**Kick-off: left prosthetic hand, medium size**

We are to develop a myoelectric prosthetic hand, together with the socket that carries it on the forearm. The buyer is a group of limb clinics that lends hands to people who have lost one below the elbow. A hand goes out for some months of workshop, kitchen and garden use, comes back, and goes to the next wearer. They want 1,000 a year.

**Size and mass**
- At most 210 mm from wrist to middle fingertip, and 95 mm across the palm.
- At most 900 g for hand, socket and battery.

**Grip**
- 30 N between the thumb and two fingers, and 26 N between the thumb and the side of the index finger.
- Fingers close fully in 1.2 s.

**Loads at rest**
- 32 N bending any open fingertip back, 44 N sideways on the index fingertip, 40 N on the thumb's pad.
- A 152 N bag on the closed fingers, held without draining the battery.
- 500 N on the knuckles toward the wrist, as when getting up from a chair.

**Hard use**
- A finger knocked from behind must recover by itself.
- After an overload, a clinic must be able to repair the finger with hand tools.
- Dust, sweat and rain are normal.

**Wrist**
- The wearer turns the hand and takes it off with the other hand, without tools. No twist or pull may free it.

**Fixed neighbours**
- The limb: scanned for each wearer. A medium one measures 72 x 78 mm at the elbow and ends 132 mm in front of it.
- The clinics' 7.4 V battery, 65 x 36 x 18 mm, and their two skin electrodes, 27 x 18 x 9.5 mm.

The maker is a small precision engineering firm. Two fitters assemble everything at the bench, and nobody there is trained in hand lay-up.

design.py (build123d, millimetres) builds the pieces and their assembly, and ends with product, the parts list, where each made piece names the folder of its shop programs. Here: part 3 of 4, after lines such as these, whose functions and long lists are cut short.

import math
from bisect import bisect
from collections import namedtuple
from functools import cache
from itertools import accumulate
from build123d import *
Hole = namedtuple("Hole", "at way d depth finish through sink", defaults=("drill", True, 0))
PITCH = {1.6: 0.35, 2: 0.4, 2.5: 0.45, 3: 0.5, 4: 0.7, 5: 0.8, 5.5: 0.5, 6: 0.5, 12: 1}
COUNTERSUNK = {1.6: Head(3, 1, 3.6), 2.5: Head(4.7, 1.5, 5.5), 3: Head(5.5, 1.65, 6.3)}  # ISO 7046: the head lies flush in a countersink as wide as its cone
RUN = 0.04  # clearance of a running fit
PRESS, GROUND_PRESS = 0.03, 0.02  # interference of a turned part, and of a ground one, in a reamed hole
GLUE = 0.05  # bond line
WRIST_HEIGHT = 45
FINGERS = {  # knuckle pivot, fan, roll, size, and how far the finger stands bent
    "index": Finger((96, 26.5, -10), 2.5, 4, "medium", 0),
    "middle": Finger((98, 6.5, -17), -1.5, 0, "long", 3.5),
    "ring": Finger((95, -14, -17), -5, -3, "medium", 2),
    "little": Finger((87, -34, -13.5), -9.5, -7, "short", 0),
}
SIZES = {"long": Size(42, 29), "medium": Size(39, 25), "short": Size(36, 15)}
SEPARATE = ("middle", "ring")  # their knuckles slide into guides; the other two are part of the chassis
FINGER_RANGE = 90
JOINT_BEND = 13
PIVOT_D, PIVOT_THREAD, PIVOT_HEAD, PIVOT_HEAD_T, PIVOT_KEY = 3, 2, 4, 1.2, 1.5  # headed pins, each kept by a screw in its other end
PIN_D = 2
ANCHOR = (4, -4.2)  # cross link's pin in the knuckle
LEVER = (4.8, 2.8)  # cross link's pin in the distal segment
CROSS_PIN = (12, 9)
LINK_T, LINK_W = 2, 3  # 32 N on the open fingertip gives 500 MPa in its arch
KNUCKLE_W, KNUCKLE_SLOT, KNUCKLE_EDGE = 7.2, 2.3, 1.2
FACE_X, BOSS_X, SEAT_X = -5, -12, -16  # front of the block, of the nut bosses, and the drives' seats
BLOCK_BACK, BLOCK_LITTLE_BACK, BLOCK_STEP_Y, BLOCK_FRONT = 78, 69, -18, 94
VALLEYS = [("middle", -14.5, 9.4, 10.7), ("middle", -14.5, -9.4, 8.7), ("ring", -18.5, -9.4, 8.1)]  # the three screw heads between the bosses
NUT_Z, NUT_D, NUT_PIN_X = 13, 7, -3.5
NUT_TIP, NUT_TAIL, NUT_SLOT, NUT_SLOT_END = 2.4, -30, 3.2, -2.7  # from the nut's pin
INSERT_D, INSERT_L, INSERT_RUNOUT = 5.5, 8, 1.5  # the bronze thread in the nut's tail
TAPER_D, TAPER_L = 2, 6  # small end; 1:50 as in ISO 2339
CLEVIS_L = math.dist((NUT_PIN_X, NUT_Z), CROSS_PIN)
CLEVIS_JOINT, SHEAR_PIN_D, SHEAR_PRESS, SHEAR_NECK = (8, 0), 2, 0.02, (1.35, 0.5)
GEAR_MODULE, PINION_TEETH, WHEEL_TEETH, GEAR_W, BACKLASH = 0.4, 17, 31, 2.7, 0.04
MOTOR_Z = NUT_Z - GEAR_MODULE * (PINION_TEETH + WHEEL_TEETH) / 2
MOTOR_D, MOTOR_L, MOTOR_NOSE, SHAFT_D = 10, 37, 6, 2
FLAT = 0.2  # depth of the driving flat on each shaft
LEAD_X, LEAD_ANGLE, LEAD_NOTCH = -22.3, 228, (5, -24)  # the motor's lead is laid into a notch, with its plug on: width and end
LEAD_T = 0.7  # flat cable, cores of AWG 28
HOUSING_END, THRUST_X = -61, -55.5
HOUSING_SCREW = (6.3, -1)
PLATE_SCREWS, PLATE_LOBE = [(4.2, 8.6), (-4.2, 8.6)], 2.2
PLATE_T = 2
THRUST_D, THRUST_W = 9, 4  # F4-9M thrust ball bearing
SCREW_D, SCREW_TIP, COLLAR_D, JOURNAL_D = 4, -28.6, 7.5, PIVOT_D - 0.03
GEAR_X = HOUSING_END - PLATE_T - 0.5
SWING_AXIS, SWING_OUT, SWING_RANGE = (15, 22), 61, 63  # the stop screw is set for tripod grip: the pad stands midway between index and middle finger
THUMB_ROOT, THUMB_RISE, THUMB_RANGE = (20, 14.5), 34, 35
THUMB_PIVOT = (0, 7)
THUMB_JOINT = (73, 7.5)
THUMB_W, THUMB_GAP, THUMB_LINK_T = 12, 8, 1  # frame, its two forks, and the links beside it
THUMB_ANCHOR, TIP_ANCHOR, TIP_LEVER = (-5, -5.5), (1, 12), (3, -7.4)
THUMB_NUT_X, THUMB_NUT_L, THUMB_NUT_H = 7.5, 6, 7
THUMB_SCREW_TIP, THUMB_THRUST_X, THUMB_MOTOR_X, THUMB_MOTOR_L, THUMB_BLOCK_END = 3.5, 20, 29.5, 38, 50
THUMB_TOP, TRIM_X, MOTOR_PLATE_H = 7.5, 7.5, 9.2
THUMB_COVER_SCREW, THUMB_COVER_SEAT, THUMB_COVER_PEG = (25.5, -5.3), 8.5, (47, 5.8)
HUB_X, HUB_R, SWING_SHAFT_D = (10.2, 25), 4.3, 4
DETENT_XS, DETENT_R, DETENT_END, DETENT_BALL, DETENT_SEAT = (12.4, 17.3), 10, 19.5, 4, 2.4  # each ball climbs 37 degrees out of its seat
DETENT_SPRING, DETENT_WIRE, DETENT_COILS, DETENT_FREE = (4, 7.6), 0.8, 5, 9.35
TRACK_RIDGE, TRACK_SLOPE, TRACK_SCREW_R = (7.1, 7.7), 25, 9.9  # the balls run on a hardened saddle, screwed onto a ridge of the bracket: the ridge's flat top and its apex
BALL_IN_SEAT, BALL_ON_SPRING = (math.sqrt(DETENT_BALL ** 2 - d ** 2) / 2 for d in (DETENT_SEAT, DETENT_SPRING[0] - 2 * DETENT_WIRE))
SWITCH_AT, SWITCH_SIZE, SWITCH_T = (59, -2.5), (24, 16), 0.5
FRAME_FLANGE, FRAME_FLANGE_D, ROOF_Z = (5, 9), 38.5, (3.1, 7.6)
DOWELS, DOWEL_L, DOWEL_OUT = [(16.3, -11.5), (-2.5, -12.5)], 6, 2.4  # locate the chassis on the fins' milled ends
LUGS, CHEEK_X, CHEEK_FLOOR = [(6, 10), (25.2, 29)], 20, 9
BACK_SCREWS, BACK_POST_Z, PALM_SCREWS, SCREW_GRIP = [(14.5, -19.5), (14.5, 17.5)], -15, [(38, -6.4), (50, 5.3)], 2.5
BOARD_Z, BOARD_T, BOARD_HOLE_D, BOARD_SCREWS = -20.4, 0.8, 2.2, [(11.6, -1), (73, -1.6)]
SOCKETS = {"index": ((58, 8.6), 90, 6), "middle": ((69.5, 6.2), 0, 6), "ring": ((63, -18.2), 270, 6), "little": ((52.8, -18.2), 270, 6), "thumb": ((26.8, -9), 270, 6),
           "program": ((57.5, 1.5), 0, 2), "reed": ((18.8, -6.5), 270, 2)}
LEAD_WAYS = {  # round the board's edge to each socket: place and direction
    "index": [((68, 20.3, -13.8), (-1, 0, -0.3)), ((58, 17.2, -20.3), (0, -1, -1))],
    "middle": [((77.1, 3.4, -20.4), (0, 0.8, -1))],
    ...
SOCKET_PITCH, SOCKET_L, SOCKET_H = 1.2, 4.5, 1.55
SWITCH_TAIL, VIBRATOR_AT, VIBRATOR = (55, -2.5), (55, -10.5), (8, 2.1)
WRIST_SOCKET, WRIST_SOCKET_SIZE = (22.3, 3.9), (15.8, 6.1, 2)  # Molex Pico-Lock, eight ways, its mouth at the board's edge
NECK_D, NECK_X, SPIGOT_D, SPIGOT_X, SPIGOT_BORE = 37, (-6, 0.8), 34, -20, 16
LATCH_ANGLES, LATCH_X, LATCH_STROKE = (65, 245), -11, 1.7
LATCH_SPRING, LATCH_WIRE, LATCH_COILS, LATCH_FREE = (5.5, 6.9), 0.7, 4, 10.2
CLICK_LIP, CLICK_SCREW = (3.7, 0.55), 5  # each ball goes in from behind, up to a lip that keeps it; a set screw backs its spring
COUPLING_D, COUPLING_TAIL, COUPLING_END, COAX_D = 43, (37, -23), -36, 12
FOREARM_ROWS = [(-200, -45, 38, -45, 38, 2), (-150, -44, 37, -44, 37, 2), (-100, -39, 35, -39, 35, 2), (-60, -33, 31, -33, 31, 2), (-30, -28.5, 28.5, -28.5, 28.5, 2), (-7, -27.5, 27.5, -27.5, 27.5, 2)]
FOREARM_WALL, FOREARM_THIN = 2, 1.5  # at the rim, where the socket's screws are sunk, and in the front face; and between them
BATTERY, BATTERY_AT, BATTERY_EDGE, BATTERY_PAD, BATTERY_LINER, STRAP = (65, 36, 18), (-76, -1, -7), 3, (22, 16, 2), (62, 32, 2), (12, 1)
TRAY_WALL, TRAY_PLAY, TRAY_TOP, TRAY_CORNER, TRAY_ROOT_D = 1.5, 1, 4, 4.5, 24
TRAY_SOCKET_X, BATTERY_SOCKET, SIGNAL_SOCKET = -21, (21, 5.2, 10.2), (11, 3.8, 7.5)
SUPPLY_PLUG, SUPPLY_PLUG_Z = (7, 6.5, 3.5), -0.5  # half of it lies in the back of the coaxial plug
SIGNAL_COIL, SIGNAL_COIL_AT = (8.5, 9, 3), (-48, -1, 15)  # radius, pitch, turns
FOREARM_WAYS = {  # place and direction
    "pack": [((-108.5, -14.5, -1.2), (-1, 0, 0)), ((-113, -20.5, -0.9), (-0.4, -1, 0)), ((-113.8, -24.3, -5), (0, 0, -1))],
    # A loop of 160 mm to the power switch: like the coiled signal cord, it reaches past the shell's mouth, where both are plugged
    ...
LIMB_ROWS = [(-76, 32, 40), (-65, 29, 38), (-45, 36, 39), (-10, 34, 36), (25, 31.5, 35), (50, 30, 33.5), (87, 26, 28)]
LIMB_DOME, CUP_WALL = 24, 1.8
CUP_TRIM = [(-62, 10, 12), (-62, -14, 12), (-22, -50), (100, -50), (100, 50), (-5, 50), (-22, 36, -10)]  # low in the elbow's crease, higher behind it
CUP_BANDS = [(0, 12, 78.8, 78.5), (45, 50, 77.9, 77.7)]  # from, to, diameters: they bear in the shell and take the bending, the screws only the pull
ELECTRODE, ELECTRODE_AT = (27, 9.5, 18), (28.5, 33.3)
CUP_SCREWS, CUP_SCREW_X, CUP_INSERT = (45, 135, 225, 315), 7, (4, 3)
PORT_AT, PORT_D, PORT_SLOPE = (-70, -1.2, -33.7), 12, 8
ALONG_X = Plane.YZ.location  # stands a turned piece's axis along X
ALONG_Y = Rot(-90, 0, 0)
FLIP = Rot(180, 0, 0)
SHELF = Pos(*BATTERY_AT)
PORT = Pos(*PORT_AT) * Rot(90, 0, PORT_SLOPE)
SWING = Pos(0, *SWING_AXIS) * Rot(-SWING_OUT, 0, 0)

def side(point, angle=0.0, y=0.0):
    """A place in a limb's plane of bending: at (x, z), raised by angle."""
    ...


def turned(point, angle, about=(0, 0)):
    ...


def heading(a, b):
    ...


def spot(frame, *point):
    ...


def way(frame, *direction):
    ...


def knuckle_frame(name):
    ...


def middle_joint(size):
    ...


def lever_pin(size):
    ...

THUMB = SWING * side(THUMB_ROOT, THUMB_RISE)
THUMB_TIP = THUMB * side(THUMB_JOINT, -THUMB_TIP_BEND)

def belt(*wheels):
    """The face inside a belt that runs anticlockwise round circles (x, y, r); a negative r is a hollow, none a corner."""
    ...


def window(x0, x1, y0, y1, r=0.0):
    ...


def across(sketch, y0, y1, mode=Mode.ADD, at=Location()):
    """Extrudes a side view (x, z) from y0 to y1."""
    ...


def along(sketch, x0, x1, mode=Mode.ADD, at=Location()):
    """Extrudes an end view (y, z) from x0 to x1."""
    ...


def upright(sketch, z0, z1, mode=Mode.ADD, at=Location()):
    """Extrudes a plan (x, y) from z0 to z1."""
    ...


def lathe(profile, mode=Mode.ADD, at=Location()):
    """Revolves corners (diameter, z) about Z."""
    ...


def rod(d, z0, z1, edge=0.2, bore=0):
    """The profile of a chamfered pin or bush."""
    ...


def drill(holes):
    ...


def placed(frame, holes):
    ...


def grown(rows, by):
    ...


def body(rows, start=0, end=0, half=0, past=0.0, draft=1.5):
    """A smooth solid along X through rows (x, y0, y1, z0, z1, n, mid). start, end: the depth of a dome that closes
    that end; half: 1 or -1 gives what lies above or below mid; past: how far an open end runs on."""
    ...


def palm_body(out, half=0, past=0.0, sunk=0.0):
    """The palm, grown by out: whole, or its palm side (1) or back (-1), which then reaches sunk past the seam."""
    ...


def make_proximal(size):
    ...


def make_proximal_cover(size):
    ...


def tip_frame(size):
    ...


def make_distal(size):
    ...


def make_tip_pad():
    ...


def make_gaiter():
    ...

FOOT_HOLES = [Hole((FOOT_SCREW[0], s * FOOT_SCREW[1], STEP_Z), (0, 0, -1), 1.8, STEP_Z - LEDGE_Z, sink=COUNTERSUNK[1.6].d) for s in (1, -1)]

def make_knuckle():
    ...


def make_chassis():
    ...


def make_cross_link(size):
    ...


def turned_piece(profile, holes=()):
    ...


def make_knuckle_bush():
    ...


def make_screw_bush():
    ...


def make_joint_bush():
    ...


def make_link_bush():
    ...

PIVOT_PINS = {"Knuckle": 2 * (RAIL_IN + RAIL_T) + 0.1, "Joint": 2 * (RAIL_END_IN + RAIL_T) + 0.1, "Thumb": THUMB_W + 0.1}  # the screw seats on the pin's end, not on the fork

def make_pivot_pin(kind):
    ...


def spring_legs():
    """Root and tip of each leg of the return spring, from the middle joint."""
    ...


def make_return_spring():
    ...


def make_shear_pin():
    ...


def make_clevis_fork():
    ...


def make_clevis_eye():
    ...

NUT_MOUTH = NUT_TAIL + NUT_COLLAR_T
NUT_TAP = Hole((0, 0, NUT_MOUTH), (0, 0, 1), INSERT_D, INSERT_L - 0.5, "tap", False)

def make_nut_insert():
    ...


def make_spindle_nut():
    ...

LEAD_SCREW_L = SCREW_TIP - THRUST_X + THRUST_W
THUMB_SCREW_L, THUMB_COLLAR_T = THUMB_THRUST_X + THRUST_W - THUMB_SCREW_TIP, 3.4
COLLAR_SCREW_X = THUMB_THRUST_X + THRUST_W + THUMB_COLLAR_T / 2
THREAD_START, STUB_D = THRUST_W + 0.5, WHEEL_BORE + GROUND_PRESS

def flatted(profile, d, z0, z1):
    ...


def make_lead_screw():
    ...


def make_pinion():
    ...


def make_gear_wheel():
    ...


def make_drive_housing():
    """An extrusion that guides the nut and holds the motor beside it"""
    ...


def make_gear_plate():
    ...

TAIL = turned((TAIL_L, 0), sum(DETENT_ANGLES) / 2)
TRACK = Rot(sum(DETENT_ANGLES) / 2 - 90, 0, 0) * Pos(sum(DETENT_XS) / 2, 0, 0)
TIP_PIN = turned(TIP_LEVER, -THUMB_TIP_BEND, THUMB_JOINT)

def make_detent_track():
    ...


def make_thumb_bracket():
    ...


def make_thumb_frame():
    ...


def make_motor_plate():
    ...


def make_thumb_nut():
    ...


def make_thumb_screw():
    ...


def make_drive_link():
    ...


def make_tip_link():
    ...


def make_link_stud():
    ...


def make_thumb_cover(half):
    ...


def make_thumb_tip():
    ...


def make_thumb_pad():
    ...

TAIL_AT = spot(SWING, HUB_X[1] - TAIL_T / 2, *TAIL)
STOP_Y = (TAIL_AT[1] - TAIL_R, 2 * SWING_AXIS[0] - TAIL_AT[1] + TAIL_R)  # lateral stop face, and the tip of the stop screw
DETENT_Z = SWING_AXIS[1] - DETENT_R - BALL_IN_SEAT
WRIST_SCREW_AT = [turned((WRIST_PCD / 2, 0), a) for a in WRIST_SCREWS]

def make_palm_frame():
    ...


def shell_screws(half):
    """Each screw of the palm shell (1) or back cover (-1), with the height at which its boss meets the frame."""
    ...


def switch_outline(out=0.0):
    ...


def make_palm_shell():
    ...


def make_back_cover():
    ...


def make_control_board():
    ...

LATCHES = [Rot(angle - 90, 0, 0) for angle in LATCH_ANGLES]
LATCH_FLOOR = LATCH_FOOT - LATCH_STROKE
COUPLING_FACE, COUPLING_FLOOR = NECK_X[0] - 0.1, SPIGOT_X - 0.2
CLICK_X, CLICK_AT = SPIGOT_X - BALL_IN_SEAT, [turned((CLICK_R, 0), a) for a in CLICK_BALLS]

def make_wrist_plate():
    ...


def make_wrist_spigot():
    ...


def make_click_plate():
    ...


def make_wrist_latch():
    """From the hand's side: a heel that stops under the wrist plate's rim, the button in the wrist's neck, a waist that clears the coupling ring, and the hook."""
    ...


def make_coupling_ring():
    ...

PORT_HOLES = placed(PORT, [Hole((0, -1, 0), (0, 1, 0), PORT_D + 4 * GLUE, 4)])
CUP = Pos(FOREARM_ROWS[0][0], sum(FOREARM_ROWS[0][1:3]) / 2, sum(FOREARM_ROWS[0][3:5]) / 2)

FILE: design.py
def on_forearm(angle, x=CUP_SCREW_X):
    """A place on the forearm's skin, x from its open end, with Z outward."""
    (x0, low0, high0, *_), (x1, low1, high1, *_) = FOREARM_ROWS[:2]
    drift, taper = (low1 + high1 - low0 - high0) / 2, (high1 - low1 - high0 + low0) / 2
    return CUP * Rot(angle - 90, 0, 0) * Pos(x, 0, (high0 - low0) / 2 + x / (x1 - x0) * (taper + drift * sum(turned((1, 0), angle))))


FOREARM_HOLES = PORT_HOLES + [hole for a in CUP_SCREWS for hole in placed(on_forearm(a), [Hole((0, 0, 0.3), (0, 0, -1), 3.2, 3, sink=COUNTERSUNK[3].cone + 0.6)])]
CUP_HOLES = [hole for a in CUP_SCREWS for hole in placed(CUP.inverse() * on_forearm(a), [Hole((0, 0, -FOREARM_WALL), (0, 0, -1), CUP_INSERT[0], 6)])]
PADS = [SHELF * Pos(x, 0, 0) * ALONG_X for x in (-BATTERY[0] / 2 - BATTERY_PAD[2], BATTERY[0] / 2)]
TRAY_Y, TRAY_Z = BATTERY[1] / 2 + TRAY_PLAY + TRAY_WALL, -BATTERY[2] / 2 - BATTERY_LINER[2] - TRAY_WALL
TRAY_SOCKETS = [SHELF * Pos(TRAY_SOCKET_X, s * (TRAY_Y + GLUE + size[1] / 2), TRAY_TOP - 6) for s, size in ((-1, BATTERY_SOCKET), (1, SIGNAL_SOCKET))]
SUPPLY = Pos(COUPLING_END, 0, SUPPLY_PLUG_Z)


@cache
def ring_room():
    """The seat of the coupling ring, and the room behind it"""
    front = FOREARM_ROWS[-1][0]
    with BuildPart() as room:
        lathe([(0, COUPLING_END - 1), (COUPLING_D - 0.3, COUPLING_END - 1), (COUPLING_D + GLUE, COUPLING_TAIL[1]), (COUPLING_D + 0.4, front + 1), (0, front + 1)], at=ALONG_X)
    return room.part


@cache
def forearm_room():
    """The inside, with the sleeve for the coupling ring and its four ribs"""
    front = FOREARM_ROWS[-1][0]
    with BuildPart() as room:
        add(body(grown(FOREARM_ROWS[:1], -FOREARM_WALL) + grown(FOREARM_ROWS[1:], -FOREARM_THIN), past=0.5, draft=0))
        lathe([(0, front - 14), (COUPLING_D + 3.6, front - 14), (COUPLING_D + 4, front - FOREARM_WALL), (60, front - FOREARM_WALL), (60, front + 1), (0, front + 1)], Mode.SUBTRACT, ALONG_X)
        rib = Solid.make_loft([Plane.YZ.offset(x) * window(COUPLING_D / 2, 32, -w, w).outer_wire() for x, w in ((front - 13, 0.5), (front - 1, 0.65))])
        add([Rot(angle, 0, 0) * rib for angle in range(0, 360, 90)], mode=Mode.SUBTRACT)
        add(ring_room(), mode=Mode.SUBTRACT)
    return room.part


def forearm_form():
    with BuildPart() as form:
        add(body(FOREARM_ROWS, draft=0))
        add(ring_room(), mode=Mode.SUBTRACT)
    return form.part


def make_forearm_shell():
    with BuildPart() as forearm:
        add(forearm_form())
        add(forearm_room(), mode=Mode.SUBTRACT)
        drill(FOREARM_HOLES)
    return forearm.part


def limb(out=0.0):
    """The limb's room, grown by out."""
    rows = [(x + out * (x == LIMB_ROWS[-1][0]), -y, y, -z, z, 2) for x, y, z in LIMB_ROWS]
    return body(grown(rows, out), end=LIMB_DOME + out, draft=0)


def battery_tray():
    """It hangs on its back wall, which is twice as thick as the others"""
    end = BATTERY[0] / 2 + BATTERY_PAD[2]
    with BuildPart() as tray:
        for inset, mode in ((0, Mode.ADD), (TRAY_WALL, Mode.SUBTRACT)):
            along(window(inset - TRAY_Y, TRAY_Y - inset, TRAY_Z + inset, 20, TRAY_CORNER - inset), -end - 2 * (TRAY_WALL - inset), end + TRAY_WALL - inset, mode)
        upright(window(-50, 50, -30, 30), TRAY_TOP, 30, Mode.SUBTRACT)
    return tray.part


def make_inner_socket():
    """Printed to each wearer's scan, and drawn for a medium limb. It hangs on the elbow by its wings, and unscrews to reach the battery"""
    rim, (x, y), (length, _, height) = FOREARM_ROWS[0][2] - FOREARM_ROWS[0][1], ELECTRODE_AT, (size / 2 + GLUE for size in ELECTRODE)
    with BuildPart() as cup:
        add(limb(CUP_WALL))
        for x0, x1, d0, d1 in CUP_BANDS:
            lathe([(0, x0), (d0, x0), *rod(d1, x0, x1, 0.8)[3:]], at=ALONG_X)
        lathe([(0, -4), (rim - 3, -4), (rim, -2.5), (rim, 0), (0, 0)], at=ALONG_X)
        lathe(rod(TRAY_ROOT_D, -10, -0.5, 0.3), at=CUP.inverse() * PADS[0])
        add(limb(), mode=Mode.SUBTRACT)
        across(belt(*CUP_TRIM), -50, 50, Mode.INTERSECT)
        add(CUP.inverse() * SHELF * battery_tray())
        for s in (1, -1):  # a window for each electrode, and a notch for its lead
            across(window(x - length, x + length, -height, height, 3), s * (y - 8), s * (y + 8), Mode.SUBTRACT)
            along(belt((s * (y + 2), 0, 2), (s * (y + 8), 0, 2)), x, CUP_BANDS[1][1] + 1, Mode.SUBTRACT)
        drill(CUP_HOLES)
    return cup.part


def foam_pad(length, width, thickness):
    with BuildPart() as pad:
        upright(window(-length / 2, length / 2, -width / 2, width / 2, BATTERY_EDGE), 0, thickness)
    return pad.part


def make_battery_pad():
    return foam_pad(*BATTERY_PAD)


def make_battery_liner():
    return foam_pad(*BATTERY_LINER)


# ---------------------------------------------------------------- Bought parts
def hex_socket(across_flats, z0, z1):
    upright(belt(*(turned((across_flats / math.sqrt(3), 0), 60 * k) for k in range(6))), z0, z1, Mode.SUBTRACT)


def make_cap_screw(d, length):
    head, key = {3: (5.5, 2.5)}[d]  # ISO 4762
    with BuildPart() as screw:
        lathe([*rod(d, -length, 0, 0.12 * d)[:3], (d, 0), (head, 0), *rod(head, 0, d, 0.08 * d)[3:]])
        hex_socket(key, 0.45 * d, d)
    return screw.part

def make_countersunk_screw(d, length):
    head, high, _ = COUNTERSUNK[d]
    with BuildPart() as screw:
        lathe([*rod(d, -length, 0, 0.12 * d)[:3], (d, -high), (head, (head - d) / 2 - high), (head, 0), (0, 0)])
        for angle in (30, 120):
            across(belt((-0.3 * head, 0), (-0.1 * head, -0.5 * d), (0.1 * head, -0.5 * d), (0.3 * head, 0)), -0.12 * d, 0.12 * d, Mode.SUBTRACT, Rot(0, 0, angle))
    return screw.part


def proud(d):
    """Lifts a countersunk screw by its rim, where there is room only for a countersink as wide as its head."""
    return Pos(0, 0, (COUNTERSUNK[d].cone - COUNTERSUNK[d].d) / 2)


def make_button_screw(length):
    with BuildPart() as screw:
        lathe([*rod(2, -length, 0)[:3], (2, 0), (3.5, 0), (3.5, 0.4), (2.9, 1), (2, 1.3), (0, 1.3)])
        hex_socket(1.3, 0.3, 1.3)
    return screw.part


def make_pivot_screw():
    with BuildPart() as screw:
        lathe([*rod(PIVOT_THREAD, -3, 0)[:3], (PIVOT_THREAD, 0), (PIVOT_HEAD, 0), *rod(PIVOT_HEAD, 0, PIVOT_HEAD_T)[3:]])
        hex_socket(1.3, 0.3, PIVOT_HEAD_T)
    return screw.part


def make_set_screw(length, d=3):
    with BuildPart() as screw:
        lathe(rod(d, -length, 0, 0.12 * d))  # ISO 4026
        hex_socket({2: 0.9, 3: 1.5, 5: 2.5}[d], -0.4 * length, 0)
    return screw.part


def make_pin(d, length):
    return turned_piece(rod(d, 0, length, d / 10))


def make_taper_pin():
    return turned_piece([*rod(TAPER_D, -TAPER_L / 2, 0, 0.3)[:3], (TAPER_D + TAPER_L / 50, TAPER_L / 2), (0, TAPER_L / 2)])


def make_lever_pin():
    knurl, length = PIN_D + 0.04, 10
    return turned_piece([*rod(PIN_D, 0, length)[:3], (PIN_D, length - 1.7), (knurl, length - 1.5), *rod(knurl, 0, length)[3:]])


def make_ball(d):
    with BuildPart() as ball:
        Sphere(d / 2)
    return ball.part


def make_tube(d, bore, length):
    return turned_piece([(bore, 0), (d, 0), (d, length), (bore, length)])


def make_detent_spring():
    return make_tube(DETENT_SPRING[0], DETENT_SPRING[0] - 2 * DETENT_WIRE, DETENT_SPRING[1])


def make_latch_spring():
    return make_tube(LATCH_SPRING[0], LATCH_SPRING[0] - 2 * LATCH_WIRE, LATCH_SPRING[1])


def make_gearmotor(length):
    """Gearhead, coreless motor and encoder behind the face at z = 0, the threaded nose before it."""
    return turned_piece([*rod(MOTOR_D - 0.1, -length, -length + 4, 0.3)[:-1], *rod(MOTOR_D - 0.1, -length + 4.2, -12.2, 0.3)[1:-1], *rod(MOTOR_D - RUN, -12, 0)[1:-1],
                         (MOTOR_NOSE, 0), (MOTOR_NOSE, PLATE_T), (SHAFT_D + RUN, PLATE_T), (SHAFT_D + RUN, -4), (0, -4)])


def make_motor_shaft():
    length = HOUSING_END - GEAR_X + GEAR_W
    return flatted(rod(SHAFT_D, -3.95, length), SHAFT_D, length - 4, length)


def make_coaxial_plug():
    """Its tip lies deep in the coupling ring, so that the spigot is guided before the contacts meet."""
    length, width, height = SUPPLY_PLUG
    with BuildPart() as plug:
        lathe([*rod(COAX_D, COUPLING_END, COUPLING_FLOOR)[:3], (COAX_D, COUPLING_FLOOR), (15, COUPLING_FLOOR), (15, -18), (7.9, -18), *rod(7.9, -18, -12, 1)[3:]])
        add(ALONG_X.inverse() * SUPPLY * make_block((length, width - PRESS, height - PRESS), 0.5), mode=Mode.SUBTRACT)
    return plug.part


def make_battery_strap():
    width, thickness = STRAP
    corners = [(TRAY_Y - TRAY_CORNER, TRAY_Z + TRAY_CORNER, TRAY_CORNER), (TRAY_Y, TRAY_TOP, 0), (BATTERY[1] / 2 - BATTERY_EDGE, BATTERY[2] / 2 - BATTERY_EDGE, BATTERY_EDGE)]
    with BuildPart() as band:
        for out, mode in ((thickness, Mode.ADD), (0, Mode.SUBTRACT)):
            along(belt(*((s * y, z, r + out) for s in (1, -1) for y, z, r in corners[::s])), -width / 2, width / 2, mode)
    return band.part


def make_coaxial_socket():
    return turned_piece([(0, -11.5), (8, -11.5), (8, -16.7), (9.6, -17.5), (15, -17.5), (15, NECK_X[1]), (COAX_D, NECK_X[1]), *rod(COAX_D, 0, FRAME_FLANGE[0] + 2)[3:]])


def make_block(size, r):
    with BuildPart() as block:
        Box(*size)
        fillet(block.edges(), r)
    return block.part


def make_socket(ways):
    return make_block((SOCKET_L, SOCKET_PITCH * ways + 1.8, SOCKET_H), 0.2)


def make_power_button():
    return turned_piece([(0, -3), (8, -3), (9, -2.5), (14, -2.5), (16, -1), (PORT_D, -1), (PORT_D, 8), (0, 8)])


def make_program_switch():
    """A membrane switch, stuck on the back cover."""
    with BuildPart() as switch:
        upright(switch_outline(), -30, -20)
        add(palm_body(SWITCH_T, -1), mode=Mode.INTERSECT)
        add(palm_body(GLUE, -1), mode=Mode.SUBTRACT)
        lathe([(0, -27.5), (5, -27.35), (9, -26.9), (9, -26.7), (0, -26.7)], at=Pos(*SWITCH_AT, 0))
    return switch.part


# ---------------------------------------------------------------- Places
HAND = Pos(0, 0, WRIST_HEIGHT) * Rot(0, 0, -90)
Pose = namedtuple("Pose", "knuckle proximal distal link clevis nut spring")


def nut_pin(bent):
    pin = turned(CROSS_PIN, bent)
    return pin[0] - math.sqrt(CLEVIS_L ** 2 - (pin[1] - NUT_Z) ** 2), NUT_Z


def thumb_stroke():
    x, z = turned([a - b for a, b in zip(THUMB_ANCHOR, THUMB_PIVOT)], THUMB_RANGE, THUMB_PIVOT)
    return x + math.sqrt(math.dist(THUMB_ANCHOR, (THUMB_NUT_X, 0)) ** 2 - z ** 2) - THUMB_NUT_X


def finger_pose(name):
    """Where the members of a finger's two linkages stand."""
    finger, at = FINGERS[name], HAND * knuckle_frame(name)
    joint, pin = turned(middle_joint(finger.size), finger.bent), turned(CROSS_PIN, finger.bent)
    link, lever, span = math.dist(ANCHOR, lever_pin(finger.size)), math.hypot(*LEVER), math.dist(ANCHOR, joint)
    link_angle = heading(ANCHOR, joint) + math.degrees(math.acos((link ** 2 + span ** 2 - lever ** 2) / (2 * link * span)))
    distal_angle = heading(joint, turned((link, 0), link_angle, ANCHOR)) - heading((0, 0), LEVER)
    nut = nut_pin(finger.bent)
    return Pose(at, at * side((0, 0), finger.bent), at * side(joint, distal_angle), at * side(ANCHOR, link_angle), at * side(nut, heading(nut, pin)), at * side(nut),
                at * side(joint, (2 * finger.bent + distal_angle - JOINT_BEND) / 3))


def crosswise(point, y, s=1):
    """Stands a pin's or screw's axis across a limb, pointing to +y or -y."""
    return Pos(point[0], y, point[1]) * Rot(-90 * s, 0, 0)


def flat_between(a, b, y):
    """Lays a flat link from a to b, its underside at y."""
    return side(a, heading(a, b), y) * Rot(90, 0, 0)


def joint(name, kind, on, moves, frame, point=(0, 0, 0), axis=(0, -1, 0), **more):
    return {"name": name, "type": kind, "on": on, "moves": moves, "at": spot(frame, *point), "axis": way(frame, *axis), **more}


def pinned(first, second, frame, point):
    return {"between": [first, second], "at": spot(frame, point[0], 0, point[1]), "axis": way(frame, 0, -1, 0)}


def thread(male, d, z0, z1):
    return {"male": male, "d": d, "pitch": PITCH[d], "from": (0, 0, z0), "to": (0, 0, z1)}


def made(name, material, finish, **more):
    return {name: {"folder": name.lower().replace(" ", "_"), "material": material, "finish": finish, **more}}


def bought(name, title, grams, finish="stainless steel", material="stainless steel 304", **more):
    return {name: {"bought": title, "grams": grams, "finish": finish, "material": material, **more}}


def countersunk(name, d, length, grams):
    return bought(name, f"countersunk cross-recess screw ISO 7046 M{d}x{length}", grams, threads=[thread(True, d, -COUNTERSUNK[d].high, -length)])


def put(copies, frame=None, direction=None, travel=20, **more):
    step = {"put": [copies] if isinstance(copies, str) else copies, **more}
    return {**step, "from": way(frame, *direction), "travel": travel} if frame else step


def copies(name, *numbers):
    return [f"{name}-{n}" for n in numbers]


def cable(d, *points, finish="black rubber"):
    """points: body, frame, place and direction."""
    return {"d": d, "finish": finish, "through": [[on, spot(frame, *at), way(frame, *direction)] for on, frame, at, direction in points]}


def twin_lead(*points, lean=1):
    """The red and the black lead of the forearm's supply, side by side. points: frame, place and direction."""
    return [cable(1.5, *(("forearm", Pos(*way(HAND, 0, s, s * lean)) * frame, *point) for frame, *point in points), finish=finish)
            for s, finish in ((0.65, "red plastic"), (-0.65, "black rubber"))]


def forearm_way(name):
    return [(HAND, *point) for point in FOREARM_WAYS[name]]


def signal_coil():
    r, pitch, turns = SIGNAL_COIL
    return [(HAND * Pos(*SIGNAL_COIL_AT) * Rot(-90 * k, 0, 0), (-pitch * k / 4, -r, 0), (-pitch, 0, math.tau * r)) for k in range(4 * turns - 1)]


X, Y, Z = (1, 0, 0), (0, 1, 0), (0, 0, 1)
NX, NY, NZ = (-1, 0, 0), (0, -1, 0), (0, 0, -1)

if __name__ == "__main__":
    poses = {name: finger_pose(name) for name in FINGERS}
    four = list(poses.values())
    of_size = {size: [poses[name] for name in FINGERS if FINGERS[name].size == size] for size in SIZES}
    swing, thumb, thumb_tip, wrist = HAND * SWING, HAND * THUMB, HAND * THUMB_TIP, HAND * ALONG_X
    nut_axes = [p.knuckle * Pos(0, 0, NUT_Z) * ALONG_X for p in four]
    motor_axes = [p.knuckle * Pos(HOUSING_END, 0, MOTOR_Z) * ALONG_X * FLIP for p in four]
    thumb_axis = thumb * ALONG_X
    bearings = [p.knuckle * crosswise((0, 0), s * KNUCKLE_W / 2, s) for p in four for s in (-1, 1)]
    pivots = {"Knuckle": [p.proximal for p in four], "Joint": [p.distal for p in four], "Thumb": [thumb * side(at) for at in (THUMB_PIVOT, THUMB_JOINT)]}
    pivot_pins = {kind: [at * crosswise((0, 0), -PIVOT_PINS[kind] / 2, -1) * make_pivot_pin(kind) for at in places] for kind, places in pivots.items()}
    flat_up, gap_down = Rot(0, 0, -90), Rot(0, 0, 180 / WHEEL_TEETH - 90)
    thrusts = [at * Pos(0, 0, THRUST_X) * FLIP for at in nut_axes] + [thumb_axis * Pos(0, 0, THUMB_THRUST_X)]
    detents = [*(HAND * Pos(x, SWING_AXIS[0], DETENT_Z) for x in DETENT_XS), *(wrist * Pos(*at, CLICK_X) for at in CLICK_AT)]
    detent_bodies = [(seat, f"{name} detent {k}", track) for seat, name, track in (("palm", "thumb", "Detent track-1"), ("forearm", "wrist", "Click plate-1")) for k in (1, 2)]
    latches, spring_foot = {k: HAND * at for k, at in enumerate(LATCHES, 1)}, Pos(0, 0, -BALL_ON_SPRING - DETENT_SPRING[1])
    sockets = {name: HAND * Pos(*at, BOARD_Z - BOARD_T - SOCKET_H / 2) * Rot(0, 0, angle) for name, (at, angle, _) in SOCKETS.items()}
    plugs = {name: ("palm", at, (SOCKET_L / 2, 0, 0), NX) for name, at in sockets.items()}
    link_y = THUMB_W / 2 + 0.05 + THUMB_LINK_T
    studs = [(at, s) for at in (THUMB_ANCHOR, (THUMB_NUT_X, 0)) for s in (1, -1)] + [(TIP_ANCHOR, 1), (TIP_PIN, 1)]
    reed_at = (TAIL_AT[0] + 1, STOP_Y[0] - 3 - 1.25 - GLUE, TAIL_AT[2] - 1)
    battery_socket, signal_socket = (HAND * at for at in TRAY_SOCKETS)
    electrodes = [HAND * CUP * Pos(ELECTRODE_AT[0], s * ELECTRODE_AT[1], 0) for s in (1, -1)]

    knuckle, pad, housing, gear_plate, nut, lead_screw = make_knuckle(), make_tip_pad(), make_drive_housing(), make_gear_plate(), make_spindle_nut(), make_lead_screw()
    pinion, wheel, fork, eye, spring = make_pinion(), make_gear_wheel(), make_clevis_fork(), make_clevis_eye(), make_return_spring()
    proximal, cover, distal, link = ({size: make(size) for size in SIZES} for make in (make_proximal, make_proximal_cover, make_distal, make_cross_link))
    on_link = Pos(0, LINK_T / 2, 0) * Rot(90, 0, 0)
    small_screw, drive_screw, block_screw = make_countersunk_screw(1.6, 5), make_countersunk_screw(1.6, 14), make_countersunk_screw(2.5, 12)
    pivot_screw, shell_screw, socket_screw = make_pivot_screw(), make_button_screw(6), make_countersunk_screw(3, 5)

    assembly = Compound(children=[
        HAND * make_forearm_shell(),  # Forearm shell-1
        HAND * CUP * make_inner_socket(),  # Inner socket-1
        *[HAND * on_forearm(a) * socket_screw for a in CUP_SCREWS],  # Socket screw
        *[HAND * on_forearm(a) * Pos(0, 0, -FOREARM_WALL - 0.25) * FLIP * make_tube(CUP_INSERT[0] + 0.05, 3, CUP_INSERT[1]) for a in CUP_SCREWS],  # Socket insert
        *[HAND * at * make_battery_pad() for at in PADS],  # Battery pad
        HAND * SHELF * Pos(0, 0, TRAY_Z + TRAY_WALL) * make_battery_liner(),  # Battery liner-1
        HAND * SHELF * make_block(BATTERY, BATTERY_EDGE),  # Battery-1
        HAND * SHELF * make_battery_strap(),  # Battery strap-1
        battery_socket * make_block(BATTERY_SOCKET, 0.5),  # Power connector-1
        signal_socket * make_block(SIGNAL_SOCKET, 0.3),  # Signal connector-1
        HAND * SUPPLY * make_block(SUPPLY_PLUG, 0.5),  # Supply plug-1
        *[at * make_block(ELECTRODE, 3) for at in electrodes],  # Electrode
        HAND * PORT * ALONG_Y * make_power_button(),  # Power switch-1
        wrist * make_coupling_ring(),  # Coupling ring-1
        wrist * make_coaxial_plug(),  # Coaxial plug-1
        wrist * make_coaxial_socket(),  # Coaxial socket-1
        wrist * make_wrist_spigot(),  # Wrist spigot-1
        wrist * make_click_plate(),  # Click plate-1
        *[at * make_wrist_latch() for at in latches.values()],  # Wrist latch
        *[at * Pos(LATCH_X, 0, LATCH_FLOOR) * make_latch_spring() for at in latches.values()],  # Latch spring
        wrist * make_wrist_plate(),  # Wrist plate-1
        *[wrist * Pos(*at, FRAME_FLANGE[1]) * make_cap_screw(3, 12) for at in WRIST_SCREW_AT],  # Wrist screw
        *[at * make_ball(DETENT_BALL) for at in detents],  # Detent ball
        *[at * spring_foot * make_detent_spring() for at in detents],  # Detent spring
        *[at * spring_foot * FLIP * Pos(0, 0, 5) * make_set_screw(5, CLICK_SCREW) for at in detents[len(DETENT_XS):]],  # Detent screw
        HAND * make_palm_frame(),  # Palm frame-1
        HAND * make_chassis(),  # Chassis-1
        *[HAND * Pos(BLOCK_BACK + DOWEL_OUT - DOWEL_L, *at) * ALONG_X * make_pin(PIN_D + GROUND_PRESS, DOWEL_L) for at in DOWELS],  # Chassis dowel
        *[poses[name].knuckle * Pos(*head) * ALONG_X * proud(2.5) * block_screw for name, *head in VALLEYS],  # Chassis screw
        *[poses[name].knuckle * knuckle for name in SEPARATE],  # Knuckle
        *[poses[name].knuckle * Pos(*hole.at) * proud(1.6) * small_screw for name in SEPARATE for hole in FOOT_HOLES],  # Small screw
        *[p.knuckle * housing for p in four],  # Drive housing
        *[p.knuckle * Pos(FACE_X, *HOUSING_SCREW) * ALONG_X * drive_screw for p in four],  # Drive screw
        *[p.knuckle * ALONG_X * Pos(0, 0, HOUSING_END - PLATE_T) * gear_plate for p in four],  # Gear plate
        *[p.knuckle * Pos(HOUSING_END - PLATE_T, *at) * ALONG_X * FLIP * small_screw for p in four for at in PLATE_SCREWS],  # Plate screw
        *[at * make_gearmotor(MOTOR_L) for at in motor_axes],  # Finger motor
        *[at * flat_up * make_motor_shaft() for at in motor_axes],  # Finger motor shaft
        *[at * Pos(0, 0, HOUSING_END - GEAR_X) * flat_up * pinion for at in motor_axes],  # Pinion
        *[at * Pos(0, 0, GEAR_X - GEAR_W) * gap_down * wheel for at in nut_axes],  # Gear wheel
        *[at * Pos(0, 0, THRUST_X - THRUST_W) * gap_down * lead_screw for at in nut_axes],  # Lead screw
        *[at * make_tube(THRUST_D, SCREW_D + 0.2, THRUST_W - 1.2) for at in thrusts],  # Thrust race
        *[at * Pos(0, 0, THRUST_W - 1.2) * make_tube(THRUST_D - 0.2, SCREW_D, 1.2) for at in thrusts],  # Thrust washer
        *[at * Pos(0, 0, HOUSING_END) * make_screw_bush() for at in nut_axes],  # Screw bush
        *[at * make_knuckle_bush() for at in bearings],  # Knuckle bush
        *[p.nut * ALONG_X * nut for p in four],  # Spindle nut
        *[p.nut * ALONG_X * make_nut_insert() for p in four],  # Nut insert
        *[p.nut * crosswise((0, 0), 0, -1) * make_taper_pin() for p in four],  # Taper pin
        *[p.clevis * fork for p in four],  # Clevis fork
        *[p.clevis * eye for p in four],  # Clevis eye
        *[p.clevis * crosswise(CLEVIS_JOINT, 0) * make_shear_pin() for p in four],  # Shear pin
        *[p.proximal * crosswise(CROSS_PIN, -7) * make_pin(PIN_D + GROUND_PRESS, 14) for p in four],  # Cross pin
        *[p.knuckle * crosswise(ANCHOR, -3) * make_pin(PIN_D + GROUND_PRESS, 6) for p in four],  # Anchor pin
        *[p.distal * crosswise(LEVER, 5, -1) * make_lever_pin() for p in four],  # Lever pin
        *[p.distal * crosswise(LEVER, 0) * make_link_bush() for p in four],  # Link bush
        *[p.distal * ALONG_Y * make_joint_bush() for p in four],  # Joint bush
        *pivot_pins["Knuckle"],  # Knuckle pin
        *pivot_pins["Joint"],  # Joint pin
        *pivot_pins["Thumb"],  # Thumb pin
        *[at * crosswise((0, 0), PIVOT_PINS[kind] / 2) * pivot_screw for kind, places in pivots.items() for at in places],  # Pivot screw
        *[p.spring * spring for p in four],  # Return spring
        *[poses[name].distal * tip_frame(f.size) * pad for name, f in FINGERS.items()],  # Tip pad
        *[p.proximal * proximal["long"] for p in of_size["long"]],  # Proximal long
        *[p.proximal * proximal["medium"] for p in of_size["medium"]],  # Proximal medium
        *[p.proximal * proximal["short"] for p in of_size["short"]],  # Proximal short
        *[p.proximal * cover["long"] for p in of_size["long"]],  # Finger cover long
        *[p.proximal * cover["medium"] for p in of_size["medium"]],  # Finger cover medium
        *[p.proximal * cover["short"] for p in of_size["short"]],  # Finger cover short
        *[p.distal * distal["long"] for p in of_size["long"]],  # Distal long
        *[p.distal * distal["medium"] for p in of_size["medium"]],  # Distal medium
        *[p.distal * distal["short"] for p in of_size["short"]],  # Distal short
        *[p.link * on_link * link["long"] for p in of_size["long"]],  # Cross link long
        *[p.link * on_link * link["medium"] for p in of_size["medium"]],  # Cross link medium
        *[p.link * on_link * link["short"] for p in of_size["short"]],  # Cross link short
        swing * make_thumb_bracket(),  # Thumb bracket-1
        swing * TRACK * make_detent_track(),  # Detent track-1
        swing * Pos(LUGS[0][0], 0, 0) * ALONG_X * make_pin(SWING_SHAFT_D, 24),  # Swing shaft-1
        swing * Pos(HUB_X[1] - 2 - GLUE, *TAIL) * ALONG_X * make_pin(3, 2),  # Magnet-1
        HAND * Pos(*reed_at) * make_block((10, 2.5, 2.5), 0.3),  # Reed switch-1
        HAND * crosswise(TAIL_AT[::2], STOP_Y[1] + 5) * make_set_screw(5),  # Stop screw-1
        thumb * Pos(TRIM_X, 0, THUMB_TOP + 5) * make_set_screw(5),  # Trim screw-1
        thumb * make_thumb_frame(),  # Thumb frame-1
        thumb_axis * Pos(0, 0, THUMB_MOTOR_X - PLATE_T) * make_motor_plate(),  # Motor plate-1
        thumb_axis * Pos(0, 0, THUMB_MOTOR_X) * FLIP * make_gearmotor(THUMB_MOTOR_L),  # Thumb motor-1
        thumb_axis * Pos(0, 0, THUMB_MOTOR_X) * FLIP * flat_up * make_motor_shaft(),  # Thumb motor shaft-1
        thumb_axis * Pos(0, 0, THUMB_THRUST_X + THRUST_W) * FLIP * flat_up * make_thumb_screw(),  # Thumb lead screw-1
        thumb * Pos(COLLAR_SCREW_X, 0, SHAFT_D / 2 - FLAT + 3) * make_set_screw(3, 2),  # Collar set screw-1
        thumb * Pos(THUMB_NUT_X, 0, 0) * make_thumb_nut(),  # Thumb nut-1
        *[thumb * flat_between(THUMB_ANCHOR, (THUMB_NUT_X, 0), y) * make_drive_link() for y in (link_y, THUMB_LINK_T - link_y)],  # Drive link
        thumb * flat_between(TIP_ANCHOR, TIP_PIN, link_y) * make_tip_link(),  # Tip link-1
        *[thumb * crosswise(at, s * (link_y + 0.05), s) * make_link_stud() for at, s in studs],  # Link stud
        thumb * Rot(90, 0, 0) * make_thumb_cover(1),  # Thumb cover inner-1
        thumb * Rot(90, 0, 0) * make_thumb_cover(-1),  # Thumb cover outer-1
        *[thumb * crosswise(THUMB_COVER_SCREW, s * THUMB_COVER_SEAT, s) * small_screw for s in (-1, 1)],  # Small screw
        swing * TRACK * Pos(0, 0, TRACK_SCREW_R) * small_screw,  # Small screw-7
        thumb_tip * make_thumb_tip(),  # Thumb tip-1
        thumb_tip * make_thumb_pad(),  # Thumb pad-1
        HAND * Pos(0, 0, BOARD_Z - BOARD_T) * make_control_board(),  # Control board-1
        *[HAND * Pos(*at, BOARD_Z - BOARD_T) * FLIP * make_button_screw(4) for at in BOARD_SCREWS],  # Board screw
        *[at * make_socket(6) for name, at in sockets.items() if SOCKETS[name][2] == 6],  # Connector
        *[at * make_socket(2) for name, at in sockets.items() if SOCKETS[name][2] == 2],  # Switch connector
        HAND * Pos(*WRIST_SOCKET, BOARD_Z + WRIST_SOCKET_SIZE[2] / 2) * make_block(WRIST_SOCKET_SIZE, 0.2),  # Wrist connector-1
        HAND * Pos(*VIBRATOR_AT, BOARD_Z - BOARD_T - GLUE) * FLIP * make_pin(*VIBRATOR),  # Vibration motor-1
        HAND * make_back_cover(),  # Back cover-1
        HAND * make_program_switch(),  # Program switch-1
        HAND * make_palm_shell(),  # Palm shell-1
        *[HAND * Pos(*at, z + half * SCREW_GRIP) * Rot(90 - 90 * half, 0, 0) * shell_screw for half in (-1, 1) for at, z in shell_screws(half)],  # Shell screw
        HAND * make_gaiter(),  # Gaiter-1
    ])

    # The mechanism of each finger: motor, spur pair, lead screw, nut, clevis link, proximal segment, cross link, distal segment
    bodies, finger_steps = {}, {}
    joins, joints, stops, loops, couples, springs, drives, leads, drive_steps, palm = ([] for _ in range(10))

    for n, (name, finger) in enumerate(FINGERS.items(), 1):
        p, at = poses[name], poses[name].knuckle
        sized = f"{finger.size}-{of_size[finger.size].index(p) + 1}"
        rails, skin, tip, tie = (f"{piece} {sized}" for piece in ("Proximal", "Finger cover", "Distal", "Cross link"))
        base = f"Knuckle-{SEPARATE.index(name) + 1}" if name in SEPARATE else "Chassis-1"
        pair, keepers = (2 * n - 1, 2 * n), copies("Pivot screw", n, len(FINGERS) + n)
        palm += [f"{piece}-{n}" for piece in ("Drive housing", "Drive screw", "Gear plate", "Screw bush", "Finger motor", "Thrust race", "Anchor pin")]
        palm += [*copies("Knuckle bush", *pair), *copies("Plate screw", *pair)]
        bodies |= {
            f"{name} proximal": [rails, skin, f"Knuckle pin-{n}", f"Joint pin-{n}", *keepers, f"Return spring-{n}"],
            f"{name} distal": [tip, f"Tip pad-{n}", f"Joint bush-{n}", f"Lever pin-{n}"],
            f"{name} cross link": [tie, f"Link bush-{n}"],
            f"{name} clevis": [f"Clevis fork-{n}", f"Clevis eye-{n}", f"Shear pin-{n}", f"Cross pin-{n}"],
            f"{name} nut": [f"Spindle nut-{n}", f"Nut insert-{n}", f"Taper pin-{n}"],
            f"{name} screw": [f"Lead screw-{n}", f"Gear wheel-{n}", f"Thrust washer-{n}"],
            f"{name} rotor": [f"Finger motor shaft-{n}", f"Pinion-{n}"],
        }
        joins += [[skin, rails, "glue"], [f"Tip pad-{n}", tip, "glue"], [f"Pinion-{n}", f"Finger motor shaft-{n}", "glue"], *([f"Knuckle bush-{k}", base, "press"] for k in pair)]
        joins.append([f"Drive housing-{n}", "Chassis-1", "glue"])  # removable retaining compound on the sleeve, which takes a push on the finger's back in line
        joins += [[f"{a}-{n}", b, "press"] for a, b in (
            ("Joint bush", tip), ("Lever pin", tip), ("Link bush", tie), ("Anchor pin", base), ("Shear pin", f"Clevis fork-{n}"), ("Shear pin", f"Clevis eye-{n}"),
            ("Cross pin", f"Clevis eye-{n}"), ("Taper pin", f"Spindle nut-{n}"), ("Gear wheel", f"Lead screw-{n}"), ("Screw bush", f"Gear plate-{n}"))]
        joints += [
            joint(name, "hinge", "palm", f"{name} proximal", at, range=[-finger.bent, FINGER_RANGE - finger.bent]),
            joint(f"{name} middle joint", "hinge", f"{name} proximal", f"{name} distal", p.distal),
            joint(f"{name} cross link", "hinge", "palm", f"{name} cross link", p.link),
            joint(f"{name} nut", "slide", "palm", f"{name} nut", p.nut, (-18, 0, 0), NX, range=[nut_pin(finger.bent)[0] - nut_pin(a)[0] for a in (0, FINGER_RANGE)]),
            joint(f"{name} clevis", "hinge", f"{name} nut", f"{name} clevis", p.nut),
            joint(f"{name} screw", "hinge", "palm", f"{name} screw", at, (HOUSING_END, 0, NUT_Z), X),
            joint(f"{name} rotor", "hinge", "palm", f"{name} rotor", at, (HOUSING_END, 0, MOTOR_Z), X),
        ]
        stops.append({"joint": name, "at": -finger.bent, "between": [f"Nut insert-{n}", f"Drive housing-{n}"]})
        loops += [pinned(f"{name} cross link", f"{name} distal", p.distal, LEVER), pinned(f"{name} clevis", f"{name} proximal", p.proximal, CROSS_PIN)]
        couples += [
            {"follows": f"{name} screw", "drive": f"{name} nut", "ratio": 360 / PITCH[SCREW_D], "between": [f"Lead screw-{n}", f"Nut insert-{n}"]},
            {"follows": f"{name} rotor", "drive": f"{name} screw", "ratio": -WHEEL_TEETH / PINION_TEETH, "between": [f"Pinion-{n}", f"Gear wheel-{n}"]},
        ]
        legs = [spot(p.spring, *end) for _, end in spring_legs()]
        springs.append({"copy": f"Return spring-{n}", "from": [f"{name} proximal", legs[0]], "to": [f"{name} distal", legs[1]]})
        # At 6.9 V: 2.2 mN m rated, 6.2 at stall, 13,800 rpm; 4 x 31/17 at 85%; M4 x 0.7, greased in bronze, at 35%: 43 and 121 N at 22 mm/s, on a crank of 15 mm.
        # Index and middle finger then press with 33 N in tripod grip, and 36 N at 7.4 V. Each drive finds its zero on the nut's stop, at a third of its current
        drives.append({"joint": name, "by": [f"Finger motor-{n}", f"Finger motor shaft-{n}"], "rated": 0.64, "peak": 1.8, "speed": 92, "brake": False})
        exit_way = (0, *turned((1, 0), LEAD_ANGLE))
        leads.append(cable(LEAD_T, ("palm", at, (HOUSING_END + MOTOR_L, *turned((2, 0), LEAD_ANGLE, (0, MOTOR_Z))), (1.5, *exit_way[1:])),
                           ("palm", at, (LEAD_X, *turned((5.6, 0), LEAD_ANGLE, (0, MOTOR_Z))), exit_way), *(("palm", HAND, *point) for point in LEAD_WAYS[name]), plugs[name]))
        drive_steps += [
            {"group": f"{name} drive", "steps": [
                put(f"Gear plate-{n}"), put(f"Screw bush-{n}", at, X), put(f"Lead screw-{n}", at, X),
                put([f"Thrust race-{n}", f"Thrust washer-{n}"], at, X, 40), put([f"Finger motor-{n}", f"Finger motor shaft-{n}"], at, X, 45),
                {"group": f"{name} nut", "steps": [put(f"Spindle nut-{n}"), put(f"Nut insert-{n}", at, NX)]}, put(f"@{name} nut", at, X, 30),
                put(f"Drive housing-{n}", at, X, 65), put(copies("Plate screw", *pair), at, NX), put(f"Gear wheel-{n}", at, NX), put(f"Pinion-{n}", at, NX)]},
            put(f"@{name} drive", at, NX, 30), put(f"Drive screw-{n}", at, X, 35),
        ]
        finger_steps[name] = [
            *[put(f"Knuckle bush-{k}", at, direction, 5) for k, direction in zip(pair, (NY, Y))],
            {"group": f"{name} link", "steps": [put(tie), put(f"Link bush-{n}", at, Y)]}, put(f"@{name} link", at, X), put(f"Anchor pin-{n}", at, NY, 10),
            {"group": f"{name} clevis", "steps": [put(f"Clevis fork-{n}"), put(f"Clevis eye-{n}", p.clevis, X), put(f"Shear pin-{n}", at, Y)]},
            {"group": f"{name} proximal", "steps": [put(rails), put(skin, p.proximal, NZ), put(f"@{name} clevis", at, Z), put(f"Cross pin-{n}", at, Y)]},
            put(f"@{name} proximal", p.proximal, (1, 0, 0.2), 60), put(f"Knuckle pin-{n}", at, NY, 16), put(keepers[0], path=[way(at, 0, 5.1, 0), way(at, 4, 0, 0), way(at, 0, 0, -25)]),
            {"group": f"{name} distal", "steps": [put(tip), put(f"Tip pad-{n}", p.distal, (1, 0, 1)), put(f"Return spring-{n}", p.distal, NX), put(f"Joint bush-{n}", at, Y)]},
            put(f"@{name} distal", path=[way(p.distal, 1, 0, -1.9), way(p.distal, 25, 0, 0)]), put(f"Joint pin-{n}", at, NY, 18), put(keepers[1], at, Y, 7), put(f"Lever pin-{n}", at, NY, 14),
        ]
    hand_steps = [put("Chassis-1"), *drive_steps, *finger_steps["index"], *finger_steps["little"], put("Taper pin-1", poses["index"].knuckle, NY, 8)]
    for k, name in enumerate(SEPARATE, 1):
        at = poses[name].knuckle
        hand_steps += [{"group": f"{name} finger", "steps": [put(f"Knuckle-{k}"), *finger_steps[name]]}, put(f"@{name} finger", at, X, 120),
                       put(copies("Small screw", 2 * k - 1, 2 * k), at, Z), put(f"Taper pin-{k + 1}", at, NY, 8)]
    hand_steps.append(put("Taper pin-4", poses["little"].knuckle, NY, 8))

    thumb_steps = [
        put("Thumb frame-1"), put("Thumb nut-1", thumb, Y), put(["Thrust race-5", "Thrust washer-5"], thumb, X, 60),
        put("Thumb lead screw-1", thumb, X, 80), put("Motor plate-1", thumb, Y), put(["Thumb motor-1", "Thumb motor shaft-1"], thumb, X, 60), put("Collar set screw-1", thumb, Z),
        {"group": "bracket", "steps": [put("Thumb bracket-1"), put("Magnet-1", swing, X), put("Detent track-1", swing * TRACK, Z), put("Small screw-7", swing * TRACK, Z)]},
        put("@bracket", thumb, NX, 30), put("Thumb pin-1", thumb, NY), put("Pivot screw-9", thumb, Y), put("Trim screw-1", thumb, Z),
        put("Thumb tip-1", thumb, X), put("Thumb pin-2", thumb, NY), put("Pivot screw-10", thumb, Y), put("Thumb pad-1", thumb_tip, X, 25),
        put(["Drive link-1", "Tip link-1"], thumb, Y), put("Drive link-2", thumb, NY), put(copies("Link stud", 1, 3, 5, 6), thumb, Y), put(copies("Link stud", 2, 4), thumb, NY),
        put("Thumb cover inner-1", thumb, NY), put("Small screw-5", thumb, NY), put("Thumb cover outer-1", thumb, Y), put("Small screw-6", thumb, Y),
    ]
    forearm_steps = [
        put("Forearm shell-1"), put("Power switch-1", HAND * PORT, NY),
        {"group": "coupling", "steps": [put("Coupling ring-1"), *(put(copies(name, *numbers), HAND, NX) for name, *numbers in (("Detent ball", 3, 4), ("Detent spring", 3, 4), ("Detent screw", 1, 2))),
                                        put("Coaxial plug-1", HAND, X, 35), put("Supply plug-1", HAND, NX)]},
        put("@coupling", HAND, X, 35),
        {"group": "inner socket", "steps": [put("Inner socket-1"), *(put(f"Socket insert-{k}", HAND * on_forearm(a), Z) for k, a in enumerate(CUP_SCREWS, 1)),
                                            put("Electrode-1", HAND, Y), put("Electrode-2", HAND, NY), put("Power connector-1", HAND, NY), put("Signal connector-1", HAND, Y),
                                            *(put(laid, HAND, Z, 25) for laid in ("Battery liner-1", copies("Battery pad", 1, 2), "Battery-1")), put("Battery strap-1", in_place="tied")]},
        put("@inner socket", HAND, NX, 165), *(put(f"Socket screw-{k}", HAND * on_forearm(a), Z) for k, a in enumerate(CUP_SCREWS, 1)),
    ]
    connectors = [*copies("Connector", *range(1, len(FINGERS) + 2)), *copies("Switch connector", 1, 2)]
    black, rubber = "#17181c plastic", "#34353b rubber"
    gearmotor = "coreless DC motor 10 mm 6 V 1.5 W with encoder and gearhead "
    thrust, coaxial = "thrust ball bearing F4-9M 4x9x4", "coaxial wrist connector, slip ring 4 ways 8 A"

    product = {
        "name": "Myoelectric prosthetic hand",
        "yearly": 1000,
        "pieces": {
            **made("Chassis", "aluminium 6061-T6", "aluminium"),  # clear anodised, and free of stress corrosion round its pressed bushes and pins
            **made("Knuckle", "aluminium 6061-T6", "aluminium"),
            **made("Palm frame", "aluminium A356", "aluminium"),  # heat-treated to T6 by the foundry
            **made("Drive housing", "aluminium 6063-T6", "aluminium"),
            **made("Gear plate", "stainless steel 304", "stainless steel"),
            **made("Lead screw", "stainless steel 303", "stainless steel", threads=[thread(True, SCREW_D, THREAD_START, LEAD_SCREW_L)]),
            **made("Spindle nut", "aluminium 7075-T6", "titanium", threads=[thread(False, INSERT_D, NUT_MOUTH + INSERT_RUNOUT, NUT_MOUTH + NUT_TAP.depth)]),
            **made("Nut insert", "phosphor bronze", "bronze", threads=[thread(False, SCREW_D, NUT_TAIL, NUT_TAIL + INSERT_L), thread(True, INSERT_D, NUT_MOUTH + INSERT_RUNOUT, NUT_TAIL + INSERT_L)]),
            **made("Knuckle bush", "phosphor bronze", "bronze"),
            **made("Screw bush", "phosphor bronze", "bronze"),
            **made("Pinion", "stainless steel 303", "stainless steel"),
            **made("Gear wheel", "brass C360", "brass"),
            **made("Clevis fork", "brass CC754S", "brass"),
            **made("Clevis eye", "brass CC754S", "brass"),
            **made("Shear pin", "brass C360", "brass"),
            **made("Joint bush", "phosphor bronze", "bronze"),
            **made("Link bush", "phosphor bronze", "bronze"),
            **{f"{kind} pin": made(f"{kind} pin", "stainless steel 420", "stainless steel")[f"{kind} pin"] for kind in PIVOT_PINS},
            **made("Return spring", "stainless spring steel 301", "stainless steel", flexible=True),
            **made("Tip pad", "rubber NBR", rubber),
            **{f"{name} {size}": made(f"{name} {size}", material, finish)[f"{name} {size}"] for size in SIZES for name, material, finish in (
                ("Proximal", "stainless steel 420", "stainless steel"), ("Finger cover", "PC-ABS", black), ("Distal", "PA6-GF30", black),
                ("Cross link", "stainless spring steel 301", "stainless steel"))},
            **made("Thumb bracket", "brass CC754S", "brass"),
            **made("Detent track", "stainless steel 420", "stainless steel"),
            **made("Thumb frame", "aluminium 7075-T6", "#17181c anodised"),
            **made("Thumb lead screw", "stainless steel 303", "stainless steel", threads=[thread(True, SCREW_D, THREAD_START, THUMB_SCREW_L)]),
            **made("Thumb nut", "brass C360", "brass",
                   threads=[{**thread(False, SCREW_D, 0, 0), "from": (-THUMB_NUT_L / 2, 0, 0), "to": (THUMB_NUT_L / 2, 0, 0)}]),
            **made("Drive link", "stainless steel 304", "stainless steel"),
            **made("Tip link", "stainless spring steel 301", "stainless steel"),
            **made("Motor plate", "phosphor bronze", "bronze"),
            **made("Link stud", "phosphor bronze", "bronze"),
            **made("Thumb cover inner", "PC-ABS", black),
            **made("Thumb cover outer", "PC-ABS", black),
            **made("Thumb tip", "aluminium A356", "black paint"),
            **made("Thumb pad", "rubber NBR", rubber),
            **made("Detent spring", "stainless spring steel 301", "stainless steel"),
            **made("Back cover", "PC-ABS", black),
            **made("Palm shell", "PC-ABS", black),
            **made("Gaiter", "rubber CR", rubber),  # moulded at its fitted size, not smaller and stretched on
            **made("Control board", "FR4", "green plastic"),
            **made("Wrist plate", "aluminium 6061-T6", "aluminium"),
            **made("Wrist spigot", "aluminium 7075-T6", "aluminium"),  # hard anodised, as it turns in an aluminium ring; its sizes are those after anodising
            **made("Click plate", "stainless steel 420", "stainless steel"),  # hardened
            **made("Wrist latch", "stainless steel 420", "stainless steel"),
            **made("Latch spring", "stainless spring steel 301", "stainless steel"),
            **made("Coupling ring", "aluminium 7075-T6", "aluminium"),
            **made("Forearm shell", "PC-ABS", "#4a4a55 plastic"),
            **made("Inner socket", "PA12", "#8a8a92 plastic"),
            **made("Battery pad", "foam", "black rubber"),
            **made("Battery liner", "foam", "black rubber"),
            **bought("Finger motor", gearmotor + "4:1", 17, threads=[thread(True, MOTOR_NOSE, 0, PLATE_T)]),
            **bought("Finger motor shaft", gearmotor + "4:1", 0.3),
            **bought("Thumb motor", gearmotor + "16:1", 18, threads=[thread(True, MOTOR_NOSE, 0, PLATE_T)]),
            **bought("Thumb motor shaft", gearmotor + "16:1", 0.3),
            **bought("Thrust race", thrust, 0.7),
            **bought("Thrust washer", thrust, 0.4),
            **bought("Coaxial plug", coaxial, 5, black, "PA6", threads=[thread(True, COAX_D, COUPLING_END, COUPLING_FLOOR)]),
            **bought("Coaxial socket", coaxial, 6, black, "PA6", threads=[thread(True, COAX_D, NECK_X[1], FRAME_FLANGE[0] + 2)]),
            **bought("Battery", "lithium polymer battery 7.4 V 2350 mAh with protection circuit, fuse and thermistor", 90, "blue plastic", "PVC"),
            **bought("Battery strap", "elastic hook-and-loop strap 12 x 150", 1, "black fabric", "fabric"),
            **bought("Power connector", "XT30 connector, 2 ways, with its keyed plug, 15 A a way", 1.7, "yellow plastic", "PA6"),
            **bought("Signal connector", "Molex PicoBlade wire-to-wire connector, 4 ways, with its keyed plug, 1 A a way", 0.3, "white plastic", "PA6"),
            **bought("Supply plug", "keyed angle plug for the coaxial wrist connector, 2 ways, 8 A a way", 0.3, black, "PA6"),
            **bought("Electrode", "myoelectric sensor 4.8 to 8.4 V", 4.5, "grey plastic", "ABS"),
            **bought("Power switch", "power switch 12 V 8 A with charging port", 4, black, "ABS"),
            **bought("Program switch", "membrane switch 24 x 16, 12 V 20 mA", 0.3, "#3a3b3e plastic", "PET"),
            **bought("Reed switch", "reed switch 10 x 2.5, 12 V 0.1 A", 0.2, black, "ABS"),
            **bought("Connector", "Molex Pico-EZmate socket, 6 ways, with its keyed plug, 2 A a way", 0.1, "white plastic", "PA6"),
            **bought("Switch connector", "Molex Pico-EZmate socket, 2 ways, with its keyed plug, 2 A a way", 0.05, "white plastic", "PA6"),
            **bought("Wrist connector", "Molex Pico-Lock socket, surface mount, 8 ways, with its keyed plug, 3 A a way", 0.4, black, "PA6"),
            **bought("Vibration motor", "low-current coin vibration motor 8 x 2.1, 3 V 35 mA", 0.6),
            **bought("Pivot screw", "low head screw M2x3, hex socket, with locking patch", 0.2, threads=[thread(True, PIVOT_THREAD, 0, -3)]),
            **countersunk("Socket screw", 3, 5, 0.3),
            **bought("Socket insert", "knurled heat-set threaded insert M3x3", 0.2, "brass", "brass C360", threads=[thread(False, 3, 0, CUP_INSERT[1])]),
            **countersunk("Chassis screw", 2.5, 12, 0.5),
            **countersunk("Drive screw", 1.6, 14, 0.2),
            **countersunk("Small screw", 1.6, 5, 0.1),
            **countersunk("Plate screw", 1.6, 5, 0.1),
            **bought("Shell screw", "button head screw M2x6, hex socket", 0.2, threads=[thread(True, 2, 0, -6)]),
            **bought("Board screw", "button head screw M2x4, hex socket", 0.15, threads=[thread(True, 2, 0, -4)]),
            **bought("Taper pin", "taper pin 1:50, 2x6, hardened stainless", 0.15, material="stainless steel 420"),
            **bought("Lever pin", "hinge pin 2x10, knurled at one end, hardened stainless", 0.25, material="stainless steel 420"),
            **bought("Cross pin", "oversize dowel pin 2.02x14, hardened stainless 58 HRC", 0.35, material="stainless steel 420"),
            **bought("Anchor pin", "oversize dowel pin 2.02x6, hardened stainless 58 HRC", 0.15, material="stainless steel 420"),
            **bought("Chassis dowel", "oversize dowel pin 2.02x6, hardened stainless 58 HRC", 0.15, material="stainless steel 420"),
            **{name: {"bought": title, "finish": "stainless steel"} for name, title in {
                "Wrist screw": "ISO4762 M3x12", "Detent screw": "ISO4026 M5x5", "Stop screw": "ISO4026 M3x5", "Trim screw": "ISO4026 M3x5",
                "Collar set screw": "ISO4026 M2x3", "Swing shaft": "ISO2338 4x24", "Detent ball": "BALL 4", "Magnet": "MAGNET 3x2"}.items()},
        },
